Hello,

We lease assembly equipment to small factories and need a two-head benchtop machine that drives screws automatically. Our units change hands every few months. Operators lean on them, hit the stop buttons hard and rarely adjust anything. We expect to take 200 a year.

The first job is a plastic hand-tool housing, 84 x 262 x 35 mm, with six M3 cross-recess screws driven from above. Screws arrive loose. Later jobs will use M2 to M4. One operator must be able to load a housing while another is being screwed, and six screws should take no more than 40 s. Each work position must carry 8 kg, fixture included. Allow for a torque of 0.3 to 3 N m and a 40 N push at each bit.

The machine, with its keyboard and mouse, must fit a bench bay 1,050 mm wide, 1,250 mm deep and 1,200 mm high. The bench takes 170 kg. The room is dry but dusty, at 10 to 35 °C. Customers have 220 V single phase from a 16 A socket with a C19 lead, and air at 4 to 6 bar in 8 mm tube. Average power should be about 750 W. The machine has to carry our standard touch-screen PC: 376 x 250 x 35 mm, 2.9 kg, 100 mm VESA holes.

Emergency stops must follow ISO 13850 and the electrics IEC 60204-1. Hands must be kept away from moving parts. Our fitters want to reach the heads and the electrics without lifting the machine off its bench.

We are aiming at a build cost of 9,000 euros. The maker is a small machine builder with a sheet-metal and machining shop. No single dedicated tool may cost more than 5,000 euros, and two fitters assemble everything with hand tools.

Regards,
Equipment purchasing

---

## What six screws in 40 s demand

Each screw needs a trip to a supply point, a trip to the hole, and the driving itself. I set 500 mm/s across, 250 mm/s vertically and 5 m/s² everywhere. A 202 mm trip then takes 0.202/0.5 + 0.1 = 0.5 s. Two trips and about 1.2 s of lifting make 2.2 s. With 1 s for turning and 1 s for picking up and checking, a screw takes about 4.2 s. Six screws and the table's own travel take about 27 s.

The loads are small: 40 N up at the bit, or 77 N with its float at the stop, 3 N m of twist and 8 kg on a table. I add a 500 N fist blow on a stop button.

## Loading one part while the other is driven

| Layout | Result |
|---|---|
| Fixed parts, both heads on one moving beam | The beam sweeps over both parts, so one would have to be loaded under a moving beam |
| Turntable with two places | Only one part is under the heads at a time. Even with its length across the machine, its middle screws are 90 mm from the outer ones and a head's carriage is 144 mm wide, so one head has to wait there |
| Fixed beam, one shuttle table under each head | Each half works alone |

I take the third. The tables stand 286 mm apart and travel 400 mm; the front row of screws needs 390 mm. Each head has 250 mm of travel and needs 202 mm from its feeder to the far row. At their inner ends the two carriages are still 20 mm apart.

## Getting loose screws to the bit

Blowing screws through a hose saves the trip, but short screws can tumble in it, and each size needs its own hose. I buy rotary feeders for M2 to M4 and pick up by vacuum. That costs about 1.4 s of travel per screw, which the 40 s allows.

The nozzle's mouth is 5.8 mm, 0.2 mm over an M3 head. Nozzle and bit have separate sprung slides: the nozzle stays on the work while the bit runs on, and a displacement sensor reads the difference as screw depth.

The float spring gives 79,000 x 1.2⁴/(8 x 8.8³ x 12) = 2.5 N/mm. It is fitted 14 mm shorter than its free length, so it gives 35 N at rest and 60 N after 10 mm. With the driver's weight I estimate 52 to 77 N, of which the nozzle takes 5 to 8 N. A spring of 1 mm wire with ten coils, fitted 10 mm short, would start at 13.5 N and leave as little as 30 - 8 = 22 N on the bit.

## One screw drive used four times

Belts cost less but need tensioning, which leased machines won't get. Both tables and both heads therefore share one drive: 400 W servo, 16 x 10 ball screw, a pair of 7001 bearings and 15 mm rails. That makes 800 sets a year, alike but for their lengths, nut housings and motor plugs, which serves the cost aim.

| Axis | Needed | Available |
|---|---|---|
| Table | about 11 kg x 5 m/s² = 55 N | 1.27 x 2π x 0.9/0.010 = 720 N |
| Head, sideways | about 8 kg x 5 = 40 N | 720 N |
| Lift | 4 kg x (9.8 + 5) = 60 N | 0.64 x 2π x 0.9/0.005 = 720 N |

The 400 W motors are larger than the loads need; a smaller one is a possible saving. The lifts have brakes, because a ball screw runs back under weight.

The farthest screw lies 155 mm behind the saddle's middle, and the blocks stand 62 mm apart. With 77 N there and 8 kg on the work, the outer rear block carries about 280 N, against a rating of 11.4 kN.

## A frame without castings

A beam milled from solid would start as 90 x 190 x 796 mm, or 37 kg of aluminium, most of it cut to chips. An extruded beam needs only its seats milled, and one section holds both rails and both screws. Uprights and table beds are extruded too.

The base is a 10 mm aluminium plate of about 11 kg; in steel it would weigh 31 kg. The uprights' caps are screwed to the side frames, which brace the gantry. I estimate 0.03 mm of give under 100 N, still to be tested.

## Holding the housing

The operator lays the part in a nest and shuts a hinged lid. Two air swing clamps pull it down with 236 mm² x 0.3 N/mm² = 71 N each. They act 134 mm from the hinge and the part lies 57 mm from it, so it is pressed with 142 x 134/57 = 334 N. With an empty nest the pistons run on past their reed switches, and the table does not start.

## Where the electrics go

The gap under the deck is 40 mm and the drives are 42 mm thick, so they stand on a tray behind the beam, in a bay closed by the rear cover. An 80 mm fan blows in through a filter mat, and the air leaves by slots in the cover.

The PC hangs on a lifting door in front of the heads. Open, the door's 6.4 kg pulls with about 12 N m; two 100 N gas springs at 75 mm give 15 N m.

Base cables climb inside the uprights. Drag chains serve tables and heads; the 6 mm leads to the heads bend at 52 mm, or 8.7 diameters.

Both stop buttons and the door switch act through a two-channel safety relay. It removes drive torque, drops the contactor, sets the lift brakes and vents the air.

## Materials and processes at 200 a year

| Pieces | Material | Process and what it asks |
|---|---|---|
| Beam, uprights, beds | 6063-T6 | Extruded: one constant section, seats milled afterwards |
| Base plate | 6061-T6 | Routed flat |
| Housings, saddles, carriages, slides | 6061-T6 | Milled from sawn blocks |
| Panels, door, side frames, rear cover, rear guard | DC01, mostly 1.2 mm | Laser-cut, bent, powder-coated: open corners, no press tools |
| Bench top, bearers | 304 | Laser-cut and bent; sawn tube |
| Nests, fixture plates, lids | Phenolic laminate | Milled |
| Nozzles, guide pins | 303 | Turned |
| Motors, drives, screws, rails, feeders, screwdrivers, clamps | – | Bought |

## Assembly and service

Uprights and feet go onto the bare base plate, then the table axes, decks, front panel, feeders and fixtures. The beam comes next, with both heads already built on, and is set on pins. Tray, air service unit, side frames, hood, rear guard and rear panels follow. The door opens to the heads and the rear cover to the drives. Feet are set through plugged holes in the deck.

## Check against the brief

The model below doesn't yet have the front guards, light curtains and partition, which hold up its release, nor the M2 and M4 parts, which can follow with their jobs.

| Target | Verdict |
|---|---|
| Bay 1,050 x 1,250 x 1,200 mm | Met: 920 x 1,120 x 1,070 mm, air gear and lamp included |
| 170 kg | 132 kg estimated; to be weighed |
| Load one, drive one | The layout allows it; not met until the guards named below are in |
| Six screws in 40 s | About 27 s estimated; to be tested |
| 8 kg per position | Met: the worst rail block carries about 280 N of its 11.4 kN, and the drive needs 55 N of 720 N |
| 40 N at the bit | Met as a load on guides and drives: even 77 N puts only 77 x 26/40 = 50 N on the smallest guide blocks, rated 2.84 kN, and the lift gives 720 N. Met by calculation as driving force: spring and weight leave at least 52 - 8 = 44 N on the bit, and the float's 4 mm as the screw seats add 10 N. The push is to be measured, and M2 screws tested under it |
| 0.3 to 3 N m | To be tested; the screwdriver is rated for it |
| M2 to M4 | Missed as supplied: nozzle and bit suit M3. An M4 nozzle must be wider than the present 8 mm tube, in an 11 mm lid hole. Each size needs its own nozzle, bit, feeder rail and disc, and lids for M4 jobs need wider holes, to be worked out with that nozzle |
| Supply, 750 W | C20 inlet and 8 mm air port fit. Suction is planned for 5 bar, so pick-up at 4 bar is to be tested. Average power to be measured; I estimate 9 A for drives and screwdrivers with all axes busy |
| PC | Met: VESA 100 holes in a door 802 x 350 mm, held open by 15 N m against 12 N m |
| Leaning, blows on the stop buttons | Not shown yet. A rib 27 mm beside each stop button leads the blow to the base plate; the 1.2 mm panel's bending under 500 N, and the side frames' under a leaning operator, are to be worked out, then tested |
| ISO 13850, IEC 60204-1 | To be tested. The dark grey strip alone would leave the red stop buttons without a yellow background, so a yellow ring 44 mm across lies behind each 32 mm head |
| Hands kept away | **Missed**: the front is open from the deck to the hood, about 415 mm high. At the back, a fixed guard between the uprights closes the 310 mm that would be open from the deck to the rear cover. Before leasing, each table's loading place needs fixed guards beside and above it and a light curtain in front, at a distance set by the measured stopping time. Each curtain must stop its own half's drives alone, so that one side can still be loaded, and must keep that half's clamps from closing on a hand. A partition must stop hands reaching across from the side being loaded; its fit between the carriages is to be worked out |
| Service on the bench | Met where fitters can get behind the bench, as the rear cover comes off there. Whether every bay allows this is to be asked of the buyer; if not, the tray needs another way in |
| Dusty room, 10 to 35 °C | To be tested. The rail blocks have wipers and the table beds cover strips. A fan that blew out would draw unfiltered air through the electrical bay, so it blows in through a filter mat. The mat lies behind a snap-on grille outside the rear cover and is changed between leases. The bay's warmth is to be tested at 35 °C with a clogged mat |
| Two fitters, hand tools | To be tested. The beam with both heads, about 35 kg, has to be lifted on |
| 9,000 euros, tools under 5,000 | Not costed; extrusion, shared drives and the lack of castings serve it. Parts and the three extrusion dies are to be priced before release |

The bench top runs 50 mm past the frame's rear, and so 4 mm past the air unit; with 10 mm the unit would stand out by 36 mm and meet a wall or crate first. One more weak spot is left: above the top, a narrow object can still knock the unit in transport. It needs a guard bracket or a crate that keeps clear of it, to be settled before the first lease.

design.py (build123d, millimetres) builds the pieces and their assembly, and ends with product, the parts list, where each made piece names the folder of its shop programs. Its other words: bodies: what moves as one, the first standing still; joins: how the copies of a body hold; joints: a tree, each at 0 in the pose drawn; stops: copies that meet at the end of a range; loops: pins that close a linkage; couples: gears, screws, belts and cables; springs: their two ends; cables: drawn only; order: each copy with the way it comes from, and how far; show: about six seconds of the product at work; slings: cloth or cord fast to two bodies; carries: the load of its use; yearly: how many are made in a year; spec: the ratings, loads, sizes and flows of such a product; drives: what moves each axis; tools: tool points with their payload. Part 1 of 5:

FILE: design.py
"""Benchtop screw-driving machine: two heads on one beam, two shuttle tables, two feeders."""

import math
from collections import Counter, defaultdict
from contextlib import contextmanager
from types import SimpleNamespace

from build123d import *


UP, DOWN, LEFT, RIGHT, FRONT, BACK = (0, 0, 1), (0, 0, -1), (-1, 0, 0), (1, 0, 0), (0, -1, 0), (0, 1, 0)
SIDES = {"left": -1, "right": 1}
CUT = Mode.SUBTRACT


def grid(xs, ys, zs):
    """Every point with these coordinates; each is a number or several."""
    xs, ys, zs = ([v] if isinstance(v, (int, float)) else v for v in (xs, ys, zs))
    return [(x, y, z) for x in xs for y in ys for z in zs]


def pair(half, middle=0):
    return middle - half, middle + half


def row(count, pitch, middle=0):
    return [middle + pitch * (k - (count - 1) / 2) for k in range(count)]


def both(points):
    return [(s * x, y, z) for s in SIDES.values() for x, y, z in points]


# Metric threads: pitch, tap drill, clearance hole, counterbore
THREAD = {3: (0.5, 2.5, 3.4, 6), 4: (0.7, 3.3, 4.5, 8), 5: (0.8, 4.2, 5.5, 10), 6: (1, 5, 6.6, 11), 8: (1.25, 6.8, 9, 15), 10: (1, 9, 11, 18), 12: (1.75, 10.2, 13.5, 20)}
DRILL_POINT = 140
LEAD_IN, RELIEF = 0.5, 1.5
DOWEL, DOWEL_SHANK, DOWEL_HEAD = 6, 9, 7  # locating pins stand in pairs, one round and one diamond
DOWEL_FLANGE, DOWEL_RECESS, DOWEL_TIGHT = (9, 1.8), (11, 2), 0.02  # the flange is shut in between the two pieces; shank p6 in H7
SHOULDER, GROOVE, GROOVE_PLAY = 2.5, 1, 0.12  # milled datum edges for rails, and grooves that locate housings

# Housing; y = 0 is the base's front edge
WIDTH, DEPTH, SIDE = 900, 860, 48
SHEET = 1.2
CLINCH = {3: 4.2, 4: 5.4}  # holes for clinch nuts
INNER = WIDTH / 2 - SIDE
SEAM = 0.5
PANEL = INNER - SEAM  # half width of the panels between the side frames
STRIP = SIDE - SHEET  # width of a side frame's rim
TOP_W, TOP_Y, TOP_H, TOP_T, TOP_NOSE = 920, (-210, 910), 31, 1, 12  # its rear edge stands behind the air gear
BEARER_W, BEARER_Y = 50, (115, 775)  # tubes between the bench and the machine's feet
FOOT_H, FOOT_D, FOOT_PAD, FOOT_HOLE = 9, 50, 2, 30  # key and spanner reach each foot through a plugged hole in the deck
FEET = grid(row(3, 350), BEARER_Y[0], 0) + grid(pair(275), BEARER_Y[1], 0)  # under the tables' front ends and the gantry
PLATE_X, PLATE_Y, PLATE_T = WIDTH / 2 - SHEET, (68, DEPTH), 10  # base plate
PLATE_TOP = TOP_H + FOOT_H + PLATE_T
SKIN_SCREWS = grid(PLATE_X, row(4, 230, 465), PLATE_TOP - PLATE_T / 2)  # the side frames, to the plate's edges
REAR_PANEL_SCREWS = both(grid((60, 220, 305), DEPTH, PLATE_TOP - PLATE_T / 2))  # two stand under the mains inlet
EDGE_THREAD = 12
PLATE_WINDOWS = [(0, 255, 370, 250), (0, 600, 370, 300), *((x, y, 130, d) for x in pair(305) for y, d in ((275, 210), (465, 90), (615, 130)))]  # middle and size
POST_H = 40
DECK = PLATE_TOP + POST_H + SHEET
SKIRT, SLOPE_Y, APRON = 36, 45, 88  # the front panel's lower edge, the top of its slope, its rear edge
SLOPE = math.degrees(math.atan2(DECK - SKIRT, SLOPE_Y))
SLOPE_FACE = Pos(0, SLOPE_Y / 2, (SKIRT + DECK) / 2) * Rot(SLOPE, 0, 0)
PANEL_RIB_X, RIB_T = (30, 395), 2
HOOD_Y, HOOD_Z, ROOF, HOOD_R = 285, 507, 857, 30
FRONT_COLUMN, REAR_COLUMN = (345, 397), (765, DEPTH)
REAR_COLUMN_Z = (PLATE_TOP, ROOF - SHEET)
REAR_SCREW_Z = row(3, 383, sum(REAR_COLUMN_Z) / 2)
RIM_X = INNER + STRIP / 2
WINDOW_Y, WINDOW_Z, WINDOW_LAP, WINDOW_T = (418, 744), (112, 490), 18, 4
WINDOW_SCREWS = grid(0, (WINDOW_Y[0] - 8, WINDOW_Y[1] + 8), (WINDOW_Z[0] - 8, WINDOW_Z[1] + 8))
LEDGE_X, LEDGE_Y, LEDGE_T = 392, row(3, 160, 531), 2  # the roof's screws
COLUMN_SCREW_Z = 167  # in the right column's face
FRONT_COLUMN_Z = (DECK, ROOF - SHEET - LEDGE_T)  # it goes on inside the hood and carries the first ledge
BUFFER = 15
STOP_AT = (INNER, HOOD_Y + SHEET + BUFFER, HOOD_Z + SHEET)  # the door shuts against two buffers
STOP_LAP, BUFFER_Z, INTERLOCK_Z, INTERLOCK, MAGNET_T = 11, 13, 32, 12, 5  # the left stop carries the door's switch
REAR_COVER_Z = 405
FAN_AT, FAN, FAN_HOLES = (345, 755), 80, 71.5
FILTER, FILTER_Z = 88, (2, 8, 10)  # the filter's frame, and how far frame, mat and grille stand out of the rear cover
INLET_AT, INLET_CUT, INLET_DEEP = (262, 70), (56, 28), 24  # IEC 60320 C20 with main switch
INLET_SCREWS = grid(pair(34), 0, 0)
HINGE_X, HINGE_Y, HINGE_Z, HINGE_L = 234, 335, ROOF + 7, 48
HINGE_SCREWS = grid(pair(15), 13, 0)  # of one leaf, from the pin
DOOR_OPEN = 80
STAY_X, STAY_TOP, STAY_FOOT, STAY_T = 392, (324, 790), (307, 600), 2  # gas springs, past centre when the door is shut and with 10 of their stroke to spare
EARTH_HOLES = {"door": (0, 304, 832), "roof": (200, HINGE_Y + 1, ROOF - 22), "rear cover": (110, 0, 690), "rear panel": (205, 0, 78)}
SCREEN, SCREEN_Z, SCREEN_X = (376, 35, 250), 667, 6
VESA = grid(pair(50, SCREEN_X), 0, pair(50, SCREEN_Z))  # VESA 100
PC_DUCT = (SCREEN_X, HOOD_Y, SCREEN_Z)  # the PC's leads
LAMP_AT = (325, 374)
LAMP_SCREWS = grid(0, pair(13), 0)
LIGHT_SCREW_Z = (200, 455)

# Controls
BUTTON_HOLE, STOP_HOLE = 22.2, 16.2
FASCIA = (790, 46, 1)
PANEL_BUTTONS = {"Green": 343, "Yellow": 256, "Blue": 171}
STOP_X = 57
STOP_BACKGROUND = (24.4, 44, 0.5)  # a yellow ring round each stop button's collar
FASCIA_SCREWS = both(grid((82, 215, 378), pair(16), 0))
CHEEK_BUTTONS = {"left": {"Steel": 617}, "right": {"Green": 735, "Blue": 676, "Steel": 617}}
USB_Z, USB_CUT = 564, (22, 10)
POWER_BUTTON = (295, 669)

# Profile rails, with the sizes of the 15 and the miniature 12 series
RAIL = SimpleNamespace(w=15, h=15, waist=11, pitch=60, screw=4, bore=7.5, sink=5.3, top=28, gap=4.3, block=(61.4, 34), steel=39.4, holes=(26, 26), deep=5)
MINI = SimpleNamespace(w=12, h=8, waist=10, pitch=25, screw=3, bore=6, sink=4.5, top=13, gap=3, block=(34.7, 27), steel=21.7, holes=(15, 20), deep=3.5)

# Screw drives: x runs along the screw from its fixed shoulder, z away from the bed
BIG = SimpleNamespace(d=16, lead=10, journal=12, stub=10, tail=10, fixed=28, loose=(26, 8), nut=28, nut_l=57, flange=48, flats=40, circle=38, bolt=5, motor=100, torque=(1.27, 3.8))
SMALL = SimpleNamespace(d=12, lead=5, journal=10, stub=8, tail=8, fixed=26, loose=(22, 7), nut=24, nut_l=40, flange=40, flats=30, circle=32, bolt=4, motor=125, torque=(0.64, 1.9))
AXIS_H = 31
BEARING_W, FLANGE_T, BUMPER_L, CAP_T, CAP, CAP_BORE = 8, 10, 10, 6, 35, 20
BEARING_PROUD = 0.3  # the pair stands out of its seat, so that the cap clamps it
JOURNAL_L, STUB_L, COLLAR_L, LOCK_NUT_L = 32, 15, 7, 8
JOURNAL_RELIEF = (-21, -19)  # under the collar, so that the lock nut ends on the bearings and not on the thread
HOUSING_L, HOUSING_W, HOUSING_BASE, MOTOR_WALL = 82, 60, 13, 10
MOTOR, PILOT, MOTOR_SHAFT, MOTOR_FLANGE = 60, 50, 14, 8  # 60 mm servo flange: pilot 50, four holes on 70
MOTOR_SCREWS = grid(-HOUSING_L, pair(35 / math.sqrt(2)), pair(35 / math.sqrt(2)))
HOUSING_SCREWS = grid((-34, -60), pair(22), HOUSING_BASE - AXIS_H)
CAP_SCREWS, CAP_SUNK = grid(CAP_T, pair(13), pair(13)), 10  # driven through the motor's pilot; their threads begin so far inside the housing
END_X, END_FOOT = (-4, 12), 13  # the end block, from the thread's end
END_FLOAT = 1  # its bearing is free to slide so far toward the screw
END_SCREWS = grid(sum(END_X) / 2, pair(19.5), END_FOOT - AXIS_H)
NUT_W, NUT_L, NUT_H = 50, 46, 21
NUT_ARCH = (30, 4)  # diameter and depth: the housing passes 5 over the end switches, which see aluminium at 2 at most
NUT_MIDDLE, NUT_HOLES = 30, (10, 19)  # the carriage's screws: their middle behind the flange, and half pitches
SWITCH_H, SWITCH_SET = 9, 13  # its screw lies so far from the nut's flange at the end of travel; the flange trips it 3 earlier, across a gap of 2
COUPLING, COUPLING_X = 30, (-69, -34)
SOCKET, PLUG_L, ANGLED_PLUG = (12, 8), 32, (14, 22)  # M12 x 1, M-coded for power and brake (IEC 61076-2-111), A-coded for the encoder (IEC 61076-2-101); the angled plug's outlet, out and across
MOTOR_RPM, SCREW_EFFICIENCY = 3000, 0.9


def thread_length(size, travel):
    return CAP_T + BUMPER_L + size.nut_l + travel + BUMPER_L - END_X[0]


def nut_seat(size, out):
    """Where the nut's flange seats when it stands so far from the motor end of its travel."""
    return CAP_T + BUMPER_L + size.nut_l - FLANGE_T + out


def nut_screws(size, x):
    return grid(x, pair(size.circle / 2 / math.sqrt(2)), pair(size.circle / 2 / math.sqrt(2)))


def switch_screws(size, travel, both=True):
    return grid([nut_seat(size, out) + FLANGE_T / 2 + way * SWITCH_SET for out, way in [(travel, -1), (0, 1)][:1 + both]], 0, -AXIS_H)


def rail_holes(size, length):
    return row(int((length - 10) // size.pitch) + 1, size.pitch)


def block_holes(size, z=0):
    return grid(pair(size.holes[0] / 2), pair(size.holes[1] / 2), z)


def lying(at, along, up):
    """The frame at a point whose x and z run these ways."""
    return Location(Plane(origin=at, x_dir=along, z_dir=up))


def moved(frame, points):
    return [tuple((frame * Pos(p)).position) for p in points]


# Moving looms lie in one-piece drag chains, whose links hang on a band that folds, with a bracket at each end
BAND, CLIP_W, CLIP_SCREWS = 1, 24, pair(6)


def clip_reach(size):
    return size.w / 2 + 6


def loom_height(size):
    return 2 * size.r + size.h + 2 * BAND


# Table axes: origin under the bed's middle line, y as in the machine
TABLE_X, Y_TRAVEL = 143, 400
BED_Y, BED_W, BED_FLOOR, BED_INSIDE = (58, 850), 106, 8, 70
BED_H = BED_FLOOR + AXIS_H + NUT_H - RAIL.top
Y_RAIL_X, Y_RAIL_Y, Y_RAIL_L = 43, 355, 540
SADDLE_Y, SADDLE_L, SADDLE_W, SADDLE_T, SADDLE_H, EAR = 155, 124, 126, 9, 17, 12
SADDLE_Z = BED_H + RAIL.top
Y_BLOCKS = grid(pair(Y_RAIL_X), pair(31), 0)  # saddle and blocks leave the bumpers their stroke at both ends
Y_NUT = 40  # behind the saddle's middle
EAR_SCREWS = grid(pair((SADDLE_W - EAR) / 2), pair((SADDLE_L - EAR) / 2), 0)
Y_DRIVE = lying((0, SADDLE_Y + Y_NUT + nut_seat(BIG, Y_TRAVEL) - NUT_MIDDLE, BED_FLOOR + AXIS_H), FRONT, UP)
BED_SCREWS = grid(pair(24), (80, 420, 843), BED_FLOOR)
BED_DOWELS = grid(0, (80, 843), 0)
BED_DUCT, BUSH = (826, 20), (20, 17)  # y and z of the cables' way across, and the bush that lines it
END_W, END_T, STRIP_Z, STRIP_W, STRIP_T = 102, 3, 71, 98, 3
END_PLATE_SCREWS = grid(pair(Y_RAIL_X), 0, 14)
BAR = (84, 12, 24)
BAR_SCREWS = grid(pair(31), 0, STRIP_Z - 16)
STRIP_SCREWS = grid(pair(20), BAR[1] / 2, STRIP_Z)
SLOT, LIP_TOP = 64, 108
TABLE_W, TABLE_Y, TABLE_T = 168, (25, 365), 10
TABLE_WINDOW = (pair(30), (60, 330))
TABLE_TOP = PLATE_TOP + SADDLE_Z + SADDLE_H + TABLE_T
LOOM_X, Y_LOOM_LOOP = 21, 215
Y_LOOM = SimpleNamespace(w=15, h=14, wall=2, pitch=16, r=22, upper=82, lower=590)  # its chain's section and links, the bend, and the two runs from the bend
LOOM_ARM_SCREWS = grid(-75, pair(8, Y_LOOM_LOOP + Y_LOOM.upper - CLIP_W / 2), 0)
DECK_DUCT, TRIM_L = (24, BED_DUCT[0], 0), 50  # edge trim covers the lips where the motors' leads cross them
Y_LOOM_FOOT = grid(pair(LOOM_X + clip_reach(Y_LOOM)), [Y_LOOM_LOOP + Y_LOOM.lower - CLIP_W / 2 + y for y in CLIP_SCREWS], 0)
EARTH_AT = (295, 846, 0)  # the earth wire's own screw on the base plate

# Fixtures: origin on the table's top, x outward. The lid is hinged on the inner side and opened by hand; two swing clamps draw it down on the outer side
BASE_X, BASE_Y, BASE_T = (-55, 107), (35, 365), 10
WORK_X, WORK_Y = 9, 212
BASE_SCREWS = grid(72, (160, 245), 0) + grid(-46, pair(126, WORK_Y), 0)  # four M6 and two pins
BASE_DOWELS = grid(-44, (52, 352), 0)
NEST, NEST_POCKET, NEST_SUNK = (96, 296, 16), 8, 8
NEST_PLAY, NEST_LEAD = 0.2, (2.5, 30)  # width and angle of the lead-in round the pocket
NEST_SCREWS, NEST_DOWELS = grid(pair(30), pair(140), NEST[2]), grid(0, pair(140), 0)
WORK, WORK_R = (84, 262, 35), 20
WORK_Z = BASE_T + NEST[2] - NEST_POCKET
WORK_HOLES, WORK_RECESS, WORK_SUNK, GUIDE_HOLE = grid(pair(26), (-82, 8, 98), 0), 9, 1, 11  # the nozzle clears lid and press plate by 1.5
PRESS, PAD, SPACER, LID_T = (94, 284, 10), (94, 34, 10), (24, 20, 6), 6
KEY_AT, KEY_PIN = (40, -64.5, 0), (4, 20)  # it enters the work's side recess; on work that lies the wrong way round it keeps the lid open
PRESS_Z = WORK_Z + WORK[2]
LID_Z = PRESS_Z + PRESS[2] + PAD[2] + SPACER[2]
LID_W, LID_Y = 130, (90, 365)
PAD_Y = (-111, 129)  # from the work's middle
PAD_SCREWS = grid(pair(6), 0, 0)
CYLINDER_X, CYLINDER_Y, CYLINDER, CYLINDER_H, CYLINDER_SUNK = 86, (104, 335), 36, 52, 5  # bore 20
STROKE, LIFT, SWING, ARM, ARM_T = 20, 12, 90, 24, 8  # the arms land on the lid's tabs with 8 of the stroke left
CYLINDER_FLOOR, PISTON_H = 2, 15
PISTON_Z = CYLINDER_FLOOR + STROKE - LIFT
ROD_FOOT = pair(2.5, PISTON_Z + PISTON_H / 2)
CYLINDER_SCREWS = [(-11, -11, 0), (11, 11, 0)]
REED_AT, REED_L = (6, CYLINDER / 2, PISTON_Z + PISTON_H / 2), 22  # closed within 4.5 of the clamping piston; with the lid open or the nest empty the piston runs on past it
TAB_T, TAB_REACH, TAB_Y = 8, 22, (CYLINDER_Y[0] + ARM, CYLINDER_Y[1] - ARM)
TAB_SCREWS = grid(-TAB_REACH, pair(6), 0)
PIVOT_X, PIVOT_Z, PIVOT_Y, PIVOT_BUSH = -48, 70, 78, (6, 10, 10)  # y from the work's middle
POST, POST_FOOT = 12, (44, 8)
POST_SCREWS = grid(0, pair(16), POST_FOOT[1])
KNUCKLE_T, KNUCKLE_H = PIVOT_BUSH[2], LID_Z - PIVOT_Z
KNUCKLE_Y = PIVOT_Y + POST / 2 + 0.1 + KNUCKLE_T / 2
KNUCKLE_SCREWS = grid((12, 21), 0, KNUCKLE_H)
LID_HEEL = (WORK_X - LID_W / 2 - PIVOT_X, KNUCKLE_H)  # from the pivot; it meets the posts when the lid leans past upright
LID_OPEN = round(180 + math.degrees(math.acos(POST / 2 / math.hypot(*LID_HEEL)) - math.atan2(*LID_HEEL[::-1])), 1)

# Feeders, and the posts under the deck
HEAD_X, HEAD_Y, TIP_Z = 328, 520, 250
FEEDER_W, FEEDER_Y, STAND_H, STAND_T = 128, (-24, 200), 60, 2
STAND_W, STAND_FOOT, STAND_Y = 110, 73.5, (-6, 194)
STAND_SCREWS, STAND_SET = grid(pair(69), (10, 178), 0), 4  # beside the case; slots set the pick-up point so far either way
FEEDER_SCREWS = grid(pair(36), (20, 168), 0)
FEEDER_DUCT = (HEAD_X - 32, HEAD_Y + FEEDER_Y[1] + 20, 0)
APRON_POSTS = grid((-385, 0, 385), 77, 0)
SIDE_POSTS = [(385, 150, 0), (226, 110, 0), (226, 420, 0), (385, 400, 0), (226, 790, 0)]
LEFT_POSTS = [(-385, 116, 0), (-368, 137, 0)]
CHEEK_POST = (RIM_X, 74, 0)  # a side frame stands on it and on its rear column
CENTRE_POSTS = grid(pair(60), (110, 400, 780), 0)

# Gantry
UPRIGHT_X, UPRIGHT_Y, UPRIGHT, UPRIGHT_WALL, UPRIGHT_BOSS = 360, 792, (80, 124), 4, 16
UPRIGHT_PORTS = grid(pair(UPRIGHT[0] / 2 - 8), pair(UPRIGHT[1] / 2 - 8), 0)
FITTED_PORTS, FITTED, PORT_THREAD = UPRIGHT_PORTS[::3], (10, 16, 7), 22  # two shoulder screws locate each foot: size, length, and depth of their seats
DUCT_Y, AIR_HOLE_Z = pair(22), (64, 192)  # signals rise in front, motors' leads and mains behind
REGULATOR_Z, REGULATOR_EARS = 328, 19  # the air gear stands on the uprights' backs
VALVE_AT, VALVE_SCREWS = lying((-11, UPRIGHT[1] / 2, sum(AIR_HOLE_Z) / 2), RIGHT, BACK), grid(pair(8), -9, 0)
GUARD_X, GUARD_Z, GUARD_EAR = UPRIGHT_X - UPRIGHT[0] / 2 - 2, (DECK + 1, REAR_COVER_Z - 2), 15  # the rear guard stands between the uprights; its ears pass above and below the valves
GUARD_SCREW_X, GUARD_SCREW_Z, GUARD_GAP = UPRIGHT_X - 34, (120, 388), DEPTH - UPRIGHT_Y - UPRIGHT[1] / 2  # spacers fill the gap to the uprights' backs
CAP_LEG, TIE_Y, TIE_Z = 30, pair(12), 21  # each upright's cap is screwed to the rear column, so that the side frames brace the gantry
BEAM_L, BEAM_H, BEAM_Z, BEAM_Y = 796, 190, 540, 643  # its origin: middle of the rails' seats
BEAM_D = UPRIGHT_Y - UPRIGHT[1] / 2 - BEAM_Y
X_NUT_H = AXIS_H + 2
BEAM_FLOOR = AXIS_H + X_NUT_H - RAIL.top
BEAM_FLANGE, BEAM_WALL, BEAM_RIB = 22, 4, 20
X_RAIL_Z, X_RAIL_L, X_RANGE, LANE = 83, 790, (-4, 246), 32  # a head can pass its pick-up point by 4
X_TRAVEL = X_RANGE[1] - X_RANGE[0]
BEAM_BOLTS = grid(pair(12), 0, pair(78))
BEAM_DOWEL = (0, 0, 78)
BEAM_DUCT_X = 184  # through the floor and through the top
X_DRIVES = {s: lying((s * (HEAD_X - nut_seat(BIG, X_RANGE[1]) + NUT_MIDDLE), BEAM_FLOOR - AXIS_H, -s * LANE), (s, 0, 0), FRONT) for s in SIDES.values()}
LIMIT_AT = (17, 12)
X_LOOM_Y, X_LOOM_LOOP = 20, 192
X_LOOM = SimpleNamespace(w=29, h=21, wall=2, pitch=25, r=48, upper=HEAD_X - X_LOOM_LOOP + CLIP_W / 2, lower=30)  # the 6 mm leads bend at 8.7 diameters

# Heads: origin at the nozzle's tip
Z_RANGE, FLOAT, YIELD = (-75, 25), 10, 12
Z_TRAVEL = Z_RANGE[1] - Z_RANGE[0]
DRIVER_PLATE_Y, DRIVER_PLATE_Z, DRIVER_PLATE_W, TONGUE_W = (22, 30), (44, 290), 57, 30
SLIDE_Y = (DRIVER_PLATE_Y[1] + MINI.top, DRIVER_PLATE_Y[1] + MINI.top + 12)
CARRIAGE_Y = (SLIDE_Y[1] + RAIL.top, SLIDE_Y[1] + RAIL.top + 12)
CARRIAGE_X, CARRIAGE_Z = (-62, 82), (175, 475)
BEAM_MIDDLE = BEAM_Z - TIP_Z
X_BLOCKS = grid(pair(31), CARRIAGE_Y[1] + RAIL.top, pair(X_RAIL_Z, BEAM_MIDDLE))
Z_RAIL_Z, Z_RAIL_L, Z_BLOCK_Z = 305, 240, (295, 365)
Z_SCREW_X, Z_SHOULDER = 52, 388
Z_DATUMS = ((200, 214), (394, 422))  # two pads between the lift's rail and its housings
Z_DRIVE = lying((Z_SCREW_X, CARRIAGE_Y[0] - AXIS_H, Z_SHOULDER), DOWN, FRONT)
Z_SEAT = Z_SHOULDER - nut_seat(SMALL, Z_RANGE[1])
BRACKET, BRACKET_L, BRACKET_EAR, BRACKET_SUNK = 34, 29, 20, 4
BRACKET_SCREWS = grid(27, SLIDE_Y[0], pair(7.5, Z_SEAT + BRACKET_L / 2))
SLIDE_W, SLIDE_Z = 42, (150, 387)
FLOAT_RAIL_Z, FLOAT_RAIL_L, FLOAT_BLOCK_Z = 202, 100, (175, 215)
NOZZLE_RAIL_Z, NOZZLE_RAIL_L, NOZZLE_BLOCK_Z = 71, 55, 61
NOZZLE_RAIL_Y = DRIVER_PLATE_Y[0] + GROOVE  # this rail and the clamp's tongue lie against the same flank of one groove, which puts nozzle and bit in line
SPRING_L, SPRING_D, PIN_D, STOP_TUBE, PIN_THREAD, WASHER = 30, 10, 5, (5.2, 7), 8, (4.3, 9, 2)
SPRING_FREE, SPRING_COILS = (44, 40), (12, 10)  # of the float's and the nozzle's spring
CUSHION = (PIN_D, WASHER[1], 3)  # urethane under each washer: the lift picks a slide up with about 200 N
LUG_Z, LUG_Y0, LUG_HALF = (DRIVER_PLATE_Z[1] + SPRING_L, DRIVER_PLATE_Z[1] + SPRING_L + 12), 19, 15
FLOAT_PIN = (0, sum(DRIVER_PLATE_Y) / 2)
LUG_SCREWS = grid(pair(9), LUG_Y0, sum(LUG_Z) / 2)
HOLDER_Z, HOLDER_X, HOLDER_Y = (45, 74), (-16, 28), (-10, NOZZLE_RAIL_Y - MINI.top)
SPIGOT = (11, 3)  # it centres the nozzle in its holder
NOZZLE_PIN, SENSOR_X, SENSOR_EAR, SENSOR_TOP, SLIT = (22, 0), -40, 10, 170, 1.5
VACUUM_Z = NOZZLE_BLOCK_Z - 2
CLAMP_Z, CLAMP_W, CLAMP_FRONT = (HOLDER_Z[1] + SPRING_L, HOLDER_Z[1] + SPRING_L + 36), 60, -26
CLAMP_SCREWS = grid(pair(21), DRIVER_PLATE_Y[0], pair(10, sum(CLAMP_Z) / 2))
PINCH = (-19.5, sum(CLAMP_Z) / 2)
DRIVER_NOSE, DRIVER_D, DRIVER_TOP, CHUCK_L = 26, 34, 320, 16
BIT, BIT_TIP, PACKING = 4, 5, (8, 2)  # 4 mm round shank
NOZZLE_TUBE, NOZZLE_BODY, NOZZLE_THREAD, NOZZLE_BORE, HOLDER_BORE, NOZZLE_MOUTH = (8, 36), 17, 12, 5, 5.5, (5.8, 6.5)  # mouth 0.2 over an ISO 7045 M3 head, which it holds on the bit's tip
COVER_Z = (CLAMP_Z[1] + 1, 345)
COVER_SCREW_Z = (160, 270)
CAMERA_AT, CAMERA, CAMERA_T = (-21.5, -70, 326), 29, 3  # in front of the head, which leaves its view free
CAMERA_SCREWS = grid(CAMERA_AT[0] - CAMERA / 2, pair(10, CAMERA_AT[1]), CAMERA_AT[2])
CAMERA_FOOT = grid(-55, CARRIAGE_Y[0], (335, 385))
EJECTOR_AT, EJECTOR_EARS = (-28, CARRIAGE_Y[0], 438), 27
EJECTOR_SCREWS = grid(*EJECTOR_AT[:2], pair(EJECTOR_EARS, EJECTOR_AT[2]))
FLAG_X, FLAG_Z, FLAG_H, FLAG_REACH = 36, 182, 14, (34, 26)  # it covers the limit switch 5 before the bumper, across a gap of 4
FLAG_SCREWS = grid(pair(5), 0, 0)
X_LOOM_TOP = BEAM_MIDDLE + BEAM_H / 2 + loom_height(X_LOOM)
LOOM_HOOK_SCREWS = grid(pair(9), CARRIAGE_Y[1], CARRIAGE_Z[1] - 20)

# Electrical tray behind the beam: origin on its rear face, z as in the machine
# It is the front wall and the floor of a closed bay, with the uprights, their caps, the rear columns, the roof and the rear cover
TRAY_W, TRAY_Z, TRAY_T = 2 * UPRIGHT_X - UPRIGHT[0] - 2, (440, 852), 2
TRAY = Pos(0, BEAM_Y + BEAM_D + TRAY_T, 0)
TRAY_SCREWS = both(grid((50, 280), 0, pair(78, BEAM_Z)))
WING_Z, WING_SCREW = 648, (INNER - TRAY_T, 48, 820)  # over the uprights it reaches to the rear columns
LOW_LANE, HIGH_LANE = 690, 835
UNIT, UNIT_Z, UNIT_EARS = (42, 100, 150), 570, 88
SERVO_X = dict(zip(("left table", "left lift", "right head", "left head", "right lift", "right table"), (-250, -150, -100, 100, 150, 250)))
CONTROLLER_X = {"left": -200, "right": 200}
MOTION_X = 0
LOOM_DUCT, HOOD_DUCT, DOOR_DUCT, FLOOR_DUCT = (280, 0, LOW_LANE + 14), (370, 0, HIGH_LANE), (30, 0, HIGH_LANE - 1), (MOTION_X, 35, TRAY_Z[0] + TRAY_T)
MOTOR_DUCT = (BEAM_DUCT_X, 0, LOW_LANE)
TRAY_DUCTS = [*both([MOTOR_DUCT, HOOD_DUCT]), DOOR_DUCT]
MANIFOLD_Z, MANIFOLD_SCREWS = LOW_LANE, pair(36)
SUPPLY_AT, SUPPLY_HOLES = (-195, 775), (58.5, 38.5)
BOARD_AT, BOARD, BOARD_POST = (-10, 770), (160, 100, 1.6), 10
BOARD_HOLES = grid(row(3, 75), pair(45), 0)
BOARD_ROWS = {-35: ["right valve", "right feeder", "right green", "right yellow", "right blue", "left blue", "left yellow", "left green", "left feeder", "left valve"],
              35: ["fan", "lamp", "right light", "right ejector", "right hood green", "air", "right hood steel", "left hood steel", "left ejector", "left light"]}
BOARD_PLUGS = {"supply": (70, 0), "ribbon": (-10, 0), **{name: (x, y) for y, names in BOARD_ROWS.items() for name, x in zip(names, row(len(names), 14))}}
BOARD_POSTS = [(BOARD_AT[0] + x, 0, BOARD_AT[1] + y) for x, y, _ in BOARD_HOLES]
DIN_AT, DIN_L, DIN_SCREWS = (190, 775), 180, pair(82)  # EN 60715 rail, 35 x 7.5
UNIT_SCREWS = grid([*SERVO_X.values(), *CONTROLLER_X.values(), MOTION_X], 0, pair(UNIT_EARS, UNIT_Z))
RAIL_SCREWS = grid([DIN_AT[0] + u for u in DIN_SCREWS], 0, DIN_AT[1])
DIN_UNITS = {"Breaker": (55, 36), "Contactor": (10, 45), "Safety relay": (-28, 22.5), "Terminals": (-58, 31)}  # place on the rail, width

# Every lead that passes a wall runs in a grommet: hole, bore and wall
GROMMETS = {"Deck grommet": (12, 8, SHEET), "Lead grommet": (30, 24, SHEET), "Tray grommet": (20, 15, TRAY_T), "Loom grommet": (30, 24, TRAY_T),
            "Air grommet": (20, 15, UPRIGHT_WALL), "Duct grommet": (32, 26, UPRIGHT_WALL)}


# Features

def facing(points, way):
    """A frame at each point whose z runs that way."""
    return [Location(Plane(origin=p, z_dir=way)) for p in points]


def block(x, y, z, mode=Mode.ADD):
    """A box between these limits."""
    with Locations(tuple(sum(v) / 2 for v in (x, y, z))):
        Box(*(abs(v[1] - v[0]) for v in (x, y, z)), mode=mode)


def boss(d, points, way, length, mode=Mode.ADD):
    with Locations(*facing(points, way)):
        Cylinder(d / 2, length, align=(Align.CENTER, Align.CENTER, Align.MIN), mode=mode)


def drill(d, points, way, depth):
    boss(d, points, way, depth, CUT)


def cone(d0, d1, points, way, length, mode=CUT):
    with Locations(*facing(points, way)):
        Cone(d0 / 2, d1 / 2, length, align=(Align.CENTER, Align.CENTER, Align.MIN), mode=mode)


def shifted(points, way, far):
    return [tuple(Vector(p) + Vector(way) * far) for p in points]


def blind(d, points, way, depth):
    """A drilled hole that ends in the drill's point."""
    drill(d, points, way, depth)
    cone(d, 0, shifted(points, way, depth), way, d / 2 / math.tan(math.radians(DRILL_POINT / 2)))


def tap(m, points, way, depth):
    """A blind thread over its deeper core hole."""
    pitch, core = THREAD[m][:2]
    blind(core, points, way, depth + round(3 * pitch))
    drill(m, points, way, depth)


def clear(m, points, way, depth, sunk=0):
    """A clearance hole, with a counterbore if the head is sunk."""
    drill(THREAD[m][2], points, way, depth)
    if sunk:
        drill(THREAD[m][3], points, way, sunk)


def seat(d, points, way, depth):
    """A fitted bore with its lead-in."""
    drill(d, points, way, depth)
    cone(d + 2 * LEAD_IN, d, points, way, LEAD_IN)


def pin_seat(points, way, depth):
    """A locating pin's bore, behind the recess for its flange."""
    d, deep = DOWEL_RECESS
    drill(d, points, way, deep)
    seat(DOWEL, shifted(points, way, deep), way, depth - deep)


def duct(grommet, points, way):
    hole, _, wall = GROMMETS[grommet]
    drill(hole, points, way, wall)


def outline(corners, holes=()):
    """A sketch through corners (u, v), or (u, v, radius) where they are rounded."""
    with BuildSketch(mode=Mode.PRIVATE) as sketch:
        for ring, mode in [(corners, Mode.ADD), *((hole, CUT) for hole in holes)]:
            Polygon(*(c[:2] for c in ring), align=None, mode=mode)
            for u, v, radius in (c for c in ring if len(c) == 3):
                fillet(sketch.vertices().sort_by_distance((u, v, 0))[0], radius)
    return sketch.sketch


def oblong(u, v, radius=0):
    return [(a, b, radius)[:3 if radius else 2] for a, b in ((u[0], v[0]), (u[1], v[0]), (u[1], v[1]), (u[0], v[1]))]


def prism(axis, corners, span, holes=(), mode=Mode.ADD):
    """Extrudes an outline along X (corners are y, z), Y (x, z) or Z (x, y)."""
    plane = {"X": Plane.YZ.offset(span[0]), "Y": Plane.XZ.offset(-span[1]), "Z": Plane.XY.offset(span[0])}[axis]
    extrude(plane * outline(corners, holes), amount=span[1] - span[0], dir=plane.z_dir, mode=mode)


def folded(path, t=SHEET):
    """The section of sheet that lies to the left of a path. Bends have an inner radius of t unless a corner gives one."""
    ways = [(Vector(*b[:2]) - Vector(*a[:2])).normalized() for a, b in zip(path, path[1:])]
    near, far = [], []
    for corner, before, after in zip(path, [ways[0], *ways], [*ways, ways[-1]]):
        across = (before + after) * (t / (1 + before.dot(after)))
        turn, radius = before.cross(after).Z, corner[2] if len(corner) == 3 else t
        radii = [(), ()] if abs(turn) < 1e-9 else [(radius + t,), (radius,)][::1 if turn > 0 else -1]
        near.append((*corner[:2], *radii[0]))
        far.append((corner[0] - across.Y, corner[1] + across.X, *radii[1]))
    return near + far[::-1]


def turned(profile, axis=Axis.Z, mode=Mode.ADD):
    """Revolves (diameter, height) steps about Z, or about X."""
    corners = [(d / 2, h) if axis == Axis.Z else (h, d / 2) for d, h in profile]
    revolve(Plane.XZ * outline(corners), axis, mode=mode)


def ring(inner, outer, span, axis=Axis.Z):
    turned([(inner, span[0]), (outer, span[0]), (outer, span[1]), (inner, span[1])], axis)


def hexagon(flats, span, mode=Mode.ADD):
    reach = flats / math.sqrt(3)
    prism("Z", [(reach * math.cos(k * math.pi / 3), reach * math.sin(k * math.pi / 3)) for k in range(6)], span, mode=mode)


# Steel top and base

def make_steel_top():
    x, gap, (front, rear) = TOP_W / 2, 4 * TOP_T, TOP_Y
    with BuildPart() as top:
        prism("X", folded([(rear, 0), (rear, TOP_H), (front, TOP_H, TOP_NOSE), (front, 0, TOP_NOSE), (front + 2 * TOP_NOSE, 0)], TOP_T), pair(x - gap))
        prism("Y", folded([(x, 0), (x, TOP_H), (-x, TOP_H), (-x, 0)], TOP_T), (front + TOP_NOSE + gap, rear - gap))
    return top.part


BEARER_H, BEARER_L = TOP_H - TOP_T, TOP_W - 20


def make_bearer():
    with BuildPart() as tube:
        prism("Y", oblong(pair(BEARER_W / 2), pair(BEARER_H / 2), 3), pair(BEARER_L / 2), [oblong(pair(BEARER_W / 2 - SHEET), pair(BEARER_H / 2 - SHEET), 3 - SHEET)])
    return tube.part


STAND_POSTS = moved(Pos(HEAD_X, HEAD_Y, 0), STAND_SCREWS)
DECK_POSTS = APRON_POSTS + CENTRE_POSTS + LEFT_POSTS + both([*SIDE_POSTS, *STAND_POSTS, CHEEK_POST])
PLAIN_PORTS = [port for port in UPRIGHT_PORTS if port not in FITTED_PORTS]
EDGE_SCREWS = [(5, [(s * x, y, z - PLATE_TOP) for x, y, z in SKIN_SCREWS], (-s, 0, 0)) for s in SIDES.values()] + [(4, shifted(REAR_PANEL_SCREWS, DOWN, PLATE_TOP), FRONT)]


def make_base_plate():  # origin on its top
    windows = [oblong(pair(w / 2, x), pair(d / 2, y), 15) for x, y, w, d in PLATE_WINDOWS]
    with BuildPart() as plate:
        prism("Z", oblong(pair(PLATE_X), PLATE_Y, 5), (-PLATE_T, 0), windows)
        drill(12, FEET, DOWN, PLATE_T)
        drill(6, both([(TABLE_X + x, y, 0) for x, y, _ in BED_SCREWS]), DOWN, PLATE_T)
        drill(4, [*DECK_POSTS, EARTH_AT], DOWN, PLATE_T)
        for x in pair(UPRIGHT_X):
            clear(8, moved(Pos(x, UPRIGHT_Y, 0), PLAIN_PORTS), DOWN, PLATE_T)
            seat(FITTED[0], moved(Pos(x, UPRIGHT_Y, 0), FITTED_PORTS), DOWN, PLATE_T)
        pin_seat(both(moved(Pos(TABLE_X, 0, 0), BED_DOWELS)), DOWN, PLATE_T)
        for m, points, way in EDGE_SCREWS:
            tap(m, points, way, EDGE_THREAD)
    return plate.part


def make_front_panel():
    inward = tuple(-SLOPE_FACE.z_axis.direction)
    with BuildPart() as panel:
        prism("X", folded([(APRON, DECK), (SLOPE_Y, DECK), (0, SKIRT)]), pair(PANEL))
        for s in SIDES.values():
            block(pair(END_W / 2 + 1, s * TABLE_X), (BED_Y[0] - END_T - 1, APRON), pair(2 * SHEET, DECK), CUT)
        drill(BUTTON_HOLE, moved(SLOPE_FACE, both(grid(PANEL_BUTTONS.values(), 0, 0))), inward, SHEET)
        drill(STOP_HOLE, moved(SLOPE_FACE, grid(pair(STOP_X), 0, 0)), inward, SHEET)
        drill(CLINCH[3], moved(SLOPE_FACE, FASCIA_SCREWS), inward, SHEET)
        clear(4, shifted(APRON_POSTS, UP, DECK), DOWN, SHEET)
    return panel.part


def make_panel_rib():  # takes a blow on the stop buttons to the base plate's edge
    low, high, lean = PLATE_TOP - PLATE_T, DECK - SHEET, math.radians(SLOPE)
    behind = lambda z: (z - SKIRT) / math.tan(lean) + SHEET / math.sin(lean)
    with BuildPart() as rib:
        prism("X", [(behind(low), low), (PLATE_Y[0], low), (PLATE_Y[0], PLATE_TOP), (APRON - 4, PLATE_TOP), (APRON - 4, high), (behind(high) + 3, high), (behind(high - 3), high - 3)], pair(RIB_T / 2))
    return rib.part


def make_fascia():
    with BuildPart() as strip:
        with BuildSketch():
            SlotOverall(*FASCIA[:2])
        extrude(amount=FASCIA[2])
        drill(BUTTON_HOLE, both(grid(PANEL_BUTTONS.values(), 0, 0)), UP, FASCIA[2])
        drill(STOP_HOLE, grid(pair(STOP_X), 0, 0), UP, FASCIA[2])
        clear(3, FASCIA_SCREWS, UP, FASCIA[2])
    return strip.part


def side_deck(s):  # origin on the deck's top
    edge, lip = TABLE_X + SLOT, LIP_TOP - DECK
    with BuildPart() as deck:
        prism("Y", folded([(edge, lip), (edge, -SHEET), (PANEL, -SHEET)]), (APRON + SEAM, DEPTH))
        block((UPRIGHT_X - UPRIGHT[0] / 2 - 1, PANEL), (UPRIGHT_Y - UPRIGHT[1] / 2 - 1, DEPTH), (-SHEET, 0), CUT)
        clear(4, SIDE_POSTS + STAND_POSTS, DOWN, SHEET)
        duct("Deck grommet", [FEEDER_DUCT], DOWN)
        drill(FOOT_HOLE, [foot for foot in FEET if foot[0] > edge], DOWN, SHEET)
        if s < 0:
            mirror(about=Plane.YZ, mode=Mode.REPLACE)
            clear(4, LEFT_POSTS, DOWN, SHEET)
    return deck.part


def make_left_deck():
    return side_deck(-1)


def make_right_deck():
    return side_deck(1)


def make_centre_deck():
    edge, lip = TABLE_X - SLOT, LIP_TOP - DECK
    with BuildPart() as deck:
        prism("Y", folded([(-edge, lip), (-edge, -SHEET), (edge, -SHEET), (edge, lip)]), (APRON + SEAM, DEPTH))
        clear(4, CENTRE_POSTS, DOWN, SHEET)
        drill(CLINCH[3], Y_LOOM_FOOT, DOWN, SHEET)
        duct("Lead grommet", both([DECK_DUCT]), DOWN)
        drill(FOOT_HOLE, [foot for foot in FEET if abs(foot[0]) < edge], DOWN, SHEET)
    return deck.part


def make_rear_panel():
    inlet = oblong(pair(INLET_CUT[0] / 2, INLET_AT[0]), pair(INLET_CUT[1] / 2, INLET_AT[1]), 1)
    with BuildPart() as panel:
        prism("Y", oblong(pair(PLATE_X), (SKIRT, DECK), 2), (0, SHEET), [inlet])
        clear(3, grid(pair(RIM_X), 0, REAR_SCREW_Z[0]), BACK, SHEET)
        clear(4, [EARTH_HOLES["rear panel"], *shifted(REAR_PANEL_SCREWS, FRONT, DEPTH)], BACK, SHEET)
        clear(3, moved(Pos(INLET_AT[0], 0, INLET_AT[1]), INLET_SCREWS), BACK, SHEET)
    return panel.part


def make_feeder_stand():  # origin on the deck under the pick-up point
    x = STAND_W / 2
    with BuildPart() as stand:
        prism("Y", folded([(STAND_FOOT, STAND_T), (x, STAND_T), (x, STAND_H), (-x, STAND_H), (-x, STAND_T), (-STAND_FOOT, STAND_T)], STAND_T), STAND_Y)
        with BuildSketch():
            with Locations(*STAND_SCREWS):
                SlotCenterToCenter(2 * STAND_SET, THREAD[4][2], rotation=90)
        extrude(amount=STAND_T, mode=CUT)
        clear(4, shifted(FEEDER_SCREWS, UP, STAND_H), DOWN, STAND_T)
    return stand.part


# Side frames: a flat skin with a welded rim; x = 0 is the middle of each piece

def make_side_skin():
    edge = [(0, SKIRT), (DEPTH, SKIRT), (DEPTH, ROOF), (HOOD_Y, ROOF, HOOD_R), (HOOD_Y, HOOD_Z, 2 * SHEET), (FRONT_COLUMN[0], HOOD_Z), (FRONT_COLUMN[0], DECK), (SLOPE_Y, DECK, 2 * SHEET)]
    with BuildPart() as skin:
        prism("X", edge, pair(SHEET / 2), [oblong(WINDOW_Y, WINDOW_Z, 10)])
        clear(4, shifted(WINDOW_SCREWS, LEFT, SHEET / 2), RIGHT, SHEET)
        clear(5, shifted(SKIN_SCREWS, LEFT, PLATE_X + SHEET / 2), RIGHT, SHEET)
    return skin.part


def make_side_window():
    with BuildPart() as pane:
        prism("X", oblong((WINDOW_Y[0] - WINDOW_LAP, WINDOW_Y[1] + WINDOW_LAP), (WINDOW_Z[0] - WINDOW_LAP, WINDOW_Z[1] + WINDOW_LAP), 6), pair(WINDOW_T / 2))
        drill(5, shifted(WINDOW_SCREWS, LEFT, WINDOW_T / 2), RIGHT, WINDOW_T)
    return pane.part


def make_base_cheek():
    with BuildPart() as cheek:
        prism("X", folded([(REAR_COLUMN[0], DECK), (SLOPE_Y, DECK), (0, SKIRT)]), pair(STRIP / 2))
        clear(4, [(0, CHEEK_POST[1], DECK)], DOWN, SHEET)
    return cheek.part


def column(y, z):
    """A channel about its own middle, open toward +x."""
    x, half = STRIP / 2, (y[1] - y[0]) / 2
    prism("Z", folded([(x, half), (-x, half), (-x, -half), (x, -half)]), pair((z[1] - z[0]) / 2))


def make_front_column():
    with BuildPart() as channel:
        column(FRONT_COLUMN, FRONT_COLUMN_Z)
        drill(CLINCH[3], grid(-STRIP / 2, 0, [z - sum(FRONT_COLUMN_Z) / 2 for z in LIGHT_SCREW_Z]), RIGHT, SHEET)
        drill(CLINCH[3], [(0, (FRONT_COLUMN[0] - FRONT_COLUMN[1]) / 2, COLUMN_SCREW_Z - sum(FRONT_COLUMN_Z) / 2)], BACK, SHEET)
    return channel.part


UPRIGHT_H = BEAM_Z + BEAM_H / 2 - PLATE_TOP
COLUMN_NUTS = [*grid(INNER, [UPRIGHT_Y + y for y in TIE_Y], PLATE_TOP + UPRIGHT_H + TIE_Z), *moved(TRAY * Pos(TRAY_T, 0, 0), [WING_SCREW])]  # for cap and tray


def make_rear_column():  # turned upside down for the left side
    with BuildPart() as channel:
        column(REAR_COLUMN, REAR_COLUMN_Z)
        drill(CLINCH[3], grid(0, (REAR_COLUMN[1] - REAR_COLUMN[0]) / 2, [z - REAR_SCREW_Z[1] for z in REAR_SCREW_Z]), FRONT, SHEET)
        drill(CLINCH[4], [(-STRIP / 2, y - sum(REAR_COLUMN) / 2, way * (z - REAR_SCREW_Z[1])) for _, y, z in COLUMN_NUTS for way in (1, -1)], RIGHT, SHEET)
    return channel.part


def hood_cheek(side):
    with BuildPart() as cheek:
        prism("X", folded([(DEPTH, ROOF), (HOOD_Y, ROOF, HOOD_R - SHEET), (HOOD_Y, HOOD_Z), (FRONT_COLUMN[0], HOOD_Z)]), pair(STRIP / 2))
        drill(BUTTON_HOLE, grid(0, HOOD_Y, CHEEK_BUTTONS[side].values()), BACK, SHEET)
        if side == "right":
            prism("Y", oblong(pair(USB_CUT[0] / 2), pair(USB_CUT[1] / 2, USB_Z), 1), (HOOD_Y, HOOD_Y + SHEET), mode=CUT)
    return cheek.part


def make_left_hood_cheek():
    return hood_cheek("left")


def make_right_hood_cheek():
    return hood_cheek("right")


def make_roof_ledge():  # origin at its screw
    with BuildPart() as ledge:
        prism("Z", oblong((-10, 26), pair(30), 2), (-LEDGE_T, 0))
        drill(CLINCH[3], [(0, 0, 0)], DOWN, LEDGE_T)
    return ledge.part


def make_door_stop():  # origin on the face that the door meets
    with BuildPart() as stop:
        prism("X", folded([(0, INTERLOCK_Z + INTERLOCK), (0, 0), (24, 0)], LEDGE_T), pair(20))
        drill(INTERLOCK + 0.2, [(STOP_LAP, 0, INTERLOCK_Z)], BACK, LEDGE_T)
    return stop.part


# Hood

def make_roof():  # origin on its top
    front = HINGE_Y + 1
    with BuildPart() as roof:
        prism("X", folded([(DEPTH, -16), (DEPTH, 0), (front, 0), (front, -40)]), pair(PANEL - 20))  # the deep flange carries the hinges
        block(pair(PANEL), (front + 4 * SHEET, DEPTH - 4 * SHEET), (-SHEET, 0))
        clear(3, grid(pair(LEDGE_X), LEDGE_Y, 0), DOWN, SHEET)
        clear(4, moved(Pos(LAMP_AT), LAMP_SCREWS), DOWN, SHEET)
        clear(4, shifted([EARTH_HOLES["roof"]], DOWN, ROOF), BACK, SHEET)
        clear(4, both(moved(Pos(HINGE_X, HINGE_Y, 0), HINGE_SCREWS)), DOWN, SHEET)
        drill(14, [(*LAMP_AT, 0)], DOWN, SHEET)
    return roof.part


def make_door():
    with BuildPart() as door:
        prism("X", folded([(HINGE_Y - 1, ROOF), (HOOD_Y, ROOF, HOOD_R - SHEET), (HOOD_Y, HOOD_Z), (HOOD_Y + 13, HOOD_Z)]), pair(PANEL - SEAM))
        clear(4, both([(HINGE_X + x, HINGE_Y - y, ROOF) for x, y, _ in HINGE_SCREWS]), DOWN, SHEET)
        clear(4, shifted(VESA, BACK, HOOD_Y), BACK, SHEET)
        drill(BUTTON_HOLE, [(POWER_BUTTON[0], HOOD_Y, POWER_BUTTON[1])], BACK, SHEET)
        duct("Lead grommet", [PC_DUCT], BACK)
    return door.part


def make_door_rib():  # one under each hinge and one at each gas spring
    face, top, (y, z) = HOOD_Y + SHEET, ROOF - SHEET, STAY_FOOT
    edge = [(face, z - 40), (y + 10, z - 10, 8), (y + 10, z + 10, 8), (face + 14, z + 35, 8), (face + 14, top - 56, 8), (HINGE_Y - 3, top - 18, 5), (HINGE_Y - 3, top), (face, top, HOOD_R - SHEET)]
    with BuildPart() as rib:
        prism("X", edge, (0, RIB_T))
        clear(5, [(0, y, z)], RIGHT, RIB_T)
        clear(4, [EARTH_HOLES["door"]], RIGHT, RIB_T)
    return rib.part


def make_stay_hanger():  # origin at the gas spring's upper pin, x outward
    reach = FRONT_COLUMN[0] - STAY_TOP[0]
    with BuildPart() as hanger:
        prism("Z", folded([(30, reach), (0, reach), (0, -11)], STAY_T), pair(18))
        clear(5, [(0, 0, 0)], RIGHT, STAY_T)
    return hanger.part


FAN_SCREWS = grid(pair(FAN_HOLES / 2, FAN_AT[0]), 0, pair(FAN_HOLES / 2, FAN_AT[1]))

def make_rear_cover():  # origin on the columns' rear faces
    vents = [oblong(pair(3, x), pair(30, 520), 2.5) for x in row(21, 24)]
    grille = [oblong(pair(math.sqrt(38 ** 2 - (abs(z) + 3) ** 2) // 1, FAN_AT[0]), pair(3, FAN_AT[1] + z), 2.5) for z in row(7, 10)]
    with BuildPart() as cover:
        prism("Y", oblong(pair(PLATE_X), (REAR_COVER_Z + 4 * SHEET, ROOF), 2), (0, SHEET), vents + grille)
        prism("X", folded([(-14, REAR_COVER_Z), (SHEET, REAR_COVER_Z), (SHEET, REAR_COVER_Z + 10)]), pair(UPRIGHT_X - UPRIGHT[0] / 2 - 10))
        clear(3, grid(pair(RIM_X), 0, REAR_SCREW_Z[1:]), BACK, SHEET)
        clear(4, [*FAN_SCREWS, EARTH_HOLES["rear cover"]], BACK, SHEET)
    return cover.part


def make_rear_guard():  # origin on the columns' rear faces
    low, high = GUARD_Z
    with BuildPart() as guard:
        prism("X", folded([(SHEET, low), (SHEET, high), (-12, high)]), pair(GUARD_X))
        for z in GUARD_SCREW_Z:
            block(pair(GUARD_X + GUARD_EAR), (0, SHEET), pair(8, z))
        clear(4, grid(pair(GUARD_SCREW_X), 0, GUARD_SCREW_Z), BACK, SHEET)
    return guard.part


def make_tray():
    (low, high), t, fold = TRAY_Z, TRAY_T, 4 * TRAY_T
    floor, column_y = DEPTH - 1 - TRAY.position.Y, REAR_COLUMN[0] - 1 - TRAY.position.Y
    with BuildPart() as tray:
        prism("X", folded([(-t, WING_Z), (-t, low), (floor, low)], t), pair(TRAY_W / 2))
        prism("X", folded([(16, high), (-t, high), (-t, WING_Z)], t), pair(INNER - fold))
        prism("Z", folded([(-INNER, WING_SCREW[1] + 10), (-INNER, -t), (INNER, -t), (INNER, WING_SCREW[1] + 10)], t), (WING_Z, high - fold))
        block(pair(INNER), (column_y, floor), (WING_Z, WING_Z + CAP_LEG), CUT)  # room for the caps' legs
        clear(5, TRAY_SCREWS, FRONT, t)
        clear(4, [(-INNER, *WING_SCREW[1:])], RIGHT, 2 * INNER)
        drill(CLINCH[4], UNIT_SCREWS + RAIL_SCREWS + grid(MANIFOLD_SCREWS, 0, MANIFOLD_Z), FRONT, t)
        drill(CLINCH[3], BOARD_POSTS, FRONT, t)
        clear(3, grid(pair(SUPPLY_HOLES[0], SUPPLY_AT[0]), 0, pair(SUPPLY_HOLES[1], SUPPLY_AT[1])), FRONT, t)
        duct("Loom grommet", both([LOOM_DUCT]), FRONT)
        duct("Tray grommet", TRAY_DUCTS, FRONT)
        duct("Tray grommet", [FLOOR_DUCT], DOWN)
    return tray.part


def make_io_board():
    with BuildPart() as board:
        prism("Z", oblong(pair(BOARD[0] / 2), pair(BOARD[1] / 2)), (0, BOARD[2]))
        drill(3.2, BOARD_HOLES, UP, BOARD[2])
    return board.part


# Screw drives

def drive_housing(size):
    deep = 2 * BEARING_W - BEARING_PROUD
    with BuildPart() as housing:
        block((-HOUSING_L, CAP_T), pair(HOUSING_W / 2), (-AXIS_H, MOTOR / 2))
        block((MOTOR_WALL - HOUSING_L, -deep), pair(HOUSING_W / 2), (HOUSING_BASE - AXIS_H, MOTOR / 2), CUT)
        seat(PILOT, [(-HOUSING_L, 0, 0)], RIGHT, MOTOR_WALL)  # both seats open toward the motor, to be bored in line
        seat(size.fixed, [(-deep, 0, 0)], RIGHT, deep)
        drill(CAP_BORE, [(0, 0, 0)], RIGHT, CAP_T)
        drill(4, CAP_SCREWS, LEFT, CAP_T + deep)
        clear(4, CAP_SCREWS, LEFT, CAP_SUNK)
        tap(5, [p for p in MOTOR_SCREWS if p[2] < 0], RIGHT, 10)
        drill(5, [p for p in MOTOR_SCREWS if p[2] > 0], RIGHT, MOTOR_WALL)
        clear(5, HOUSING_SCREWS, DOWN, HOUSING_BASE)
    return housing.part


def make_drive_housing():
    return drive_housing(BIG)


def make_lift_housing():
    return drive_housing(SMALL)


def make_bearing_cap():
    with BuildPart() as cap:
        prism("X", oblong(pair(CAP / 2), pair(CAP / 2), 4), (0, CAP_T))
        drill(CAP_BORE, [(0, 0, 0)], RIGHT, CAP_T)
        clear(4, CAP_SCREWS, LEFT, CAP_T)
    return cap.part


def end_block(size):
    half, foot, neck, crown = HOUSING_W / 2, END_FOOT - AXIS_H, 15, 18
    with BuildPart() as end:
        prism("X", [(-half, -AXIS_H), (half, -AXIS_H), (half, foot), (neck, foot), (neck, crown), (-neck, crown), (-neck, foot), (-half, foot)], END_X)
        seat(size.loose[0], [(END_X[1], 0, 0)], LEFT, END_X[1] + 1 + END_FLOAT)
        drill(size.d + 2, [(END_X[0], 0, 0)], RIGHT, END_X[1])
        clear(4, END_SCREWS, DOWN, END_FOOT)
    return end.part


def make_drive_end_block():
    return end_block(BIG)


def make_lift_end_block():
    return end_block(SMALL)


def nut_housing(height):  # origin at the flange's seat
    with BuildPart() as housing:
        block((-NUT_L, 0), pair(NUT_W / 2), (-NUT_H, height))
        drill(NUT_ARCH[0], [(0, 0, NUT_ARCH[1] - NUT_H - NUT_ARCH[0] / 2)], LEFT, NUT_L)
        seat(BIG.nut, [(0, 0, 0)], LEFT, NUT_L)
        tap(BIG.bolt, nut_screws(BIG, 0), LEFT, 12)
        tap(5, grid(pair(NUT_HOLES[0], -NUT_MIDDLE), pair(NUT_HOLES[1]), height), DOWN, 11)
    return housing.part


def make_table_nut_housing():
    return nut_housing(NUT_H)


def make_head_nut_housing():
    return nut_housing(X_NUT_H)


def drive_holes(frame, size, travel, depth, both_switches=True):
    """The threads that a bed has for one screw drive."""
    inward, floor = tuple(-frame.z_axis.direction), lambda points, x=0: moved(frame, [(p[0] + x, p[1], -AXIS_H) for p in points])
    drill(5, floor(HOUSING_SCREWS), inward, depth)
    drill(4, floor(END_SCREWS, thread_length(size, travel)), inward, depth)
    drill(3, floor(switch_screws(size, travel, both_switches)), inward, depth)


# Table axes

BED_HALF = [(BED_W / 2, 0), (BED_W / 2, BED_H + SHOULDER), (BED_INSIDE / 2, BED_H + SHOULDER), (BED_INSIDE / 2, BED_FLOOR + GROOVE, 2)]
BED_SECTION = BED_HALF + [(-p[0], *p[1:]) for p in BED_HALF[::-1]]
BED_SEATS = [(s * BED_INSIDE / 2, s * (Y_RAIL_X + RAIL.w / 2)) for s in SIDES.values()]
DRIVE_GROOVE = (HOUSING_W + GROOVE_PLAY) / 2


def make_table_bed():
    with BuildPart() as bed:
        prism("Y", BED_SECTION, BED_Y)
        for x in BED_SEATS:
            block(x, BED_Y, (BED_H, BED_H + SHOULDER), CUT)
        block(pair(DRIVE_GROOVE), BED_Y, (BED_FLOOR, BED_FLOOR + GROOVE), CUT)
        tap(RAIL.screw, grid(pair(Y_RAIL_X), [Y_RAIL_Y + y for y in rail_holes(RAIL, Y_RAIL_L)], BED_H), DOWN, 8)
        drive_holes(Y_DRIVE, BIG, Y_TRAVEL, BED_FLOOR)
        clear(6, BED_SCREWS, DOWN, BED_FLOOR)
        seat(DOWEL, shifted(BED_DOWELS, UP, BED_FLOOR), DOWN, BED_FLOOR)
        for y, way in zip(BED_Y, (BACK, FRONT)):
            tap(4, shifted(END_PLATE_SCREWS, BACK, y), way, 9)
        drill(BUSH[0], [(-BED_W / 2, *BED_DUCT)], RIGHT, BED_W)
    return bed.part


def make_saddle():  # origin on the blocks
    with BuildPart() as saddle:
        block(pair(SADDLE_W / 2), pair(SADDLE_L / 2), (0, SADDLE_T))
        with Locations(*shifted(EAR_SCREWS, UP, SADDLE_H / 2)):
            Box(EAR, EAR, SADDLE_H)
        drill(5, EAR_SCREWS, UP, SADDLE_H)
        clear(4, [p for at in Y_BLOCKS for p in moved(Pos(at), block_holes(RAIL, SADDLE_T))], DOWN, SADDLE_T, 3.5)
        clear(5, grid(pair(NUT_HOLES[1]), pair(NUT_HOLES[0], Y_NUT), SADDLE_T), DOWN, SADDLE_T, 5.4)
    return saddle.part


def make_end_plate():  # origin at the bed's end
    with BuildPart() as plate:
        prism("Y", oblong(pair(END_W / 2), (0, STRIP_Z + STRIP_T), 2), (-END_T, 0))
        clear(4, END_PLATE_SCREWS + BAR_SCREWS, FRONT, END_T)
    return plate.part


def make_strip_bar():  # origin at the bed's end
    with BuildPart() as bar:
        block(pair(BAR[0] / 2), (0, BAR[1]), (STRIP_Z - BAR[2], STRIP_Z))
        drill(4, BAR_SCREWS, BACK, BAR[1])
        tap(3, STRIP_SCREWS, DOWN, 8)
    return bar.part


STRIP_HOLES = [(x, end + way * y, STRIP_T) for end, way in zip(BED_Y, (1, -1)) for x, y, _ in STRIP_SCREWS]


def make_cover_strip():
    with BuildPart() as strip:
        prism("Z", oblong(pair(STRIP_W / 2), BED_Y, 1), (0, STRIP_T))
        clear(3, STRIP_HOLES, DOWN, STRIP_T)
    return strip.part
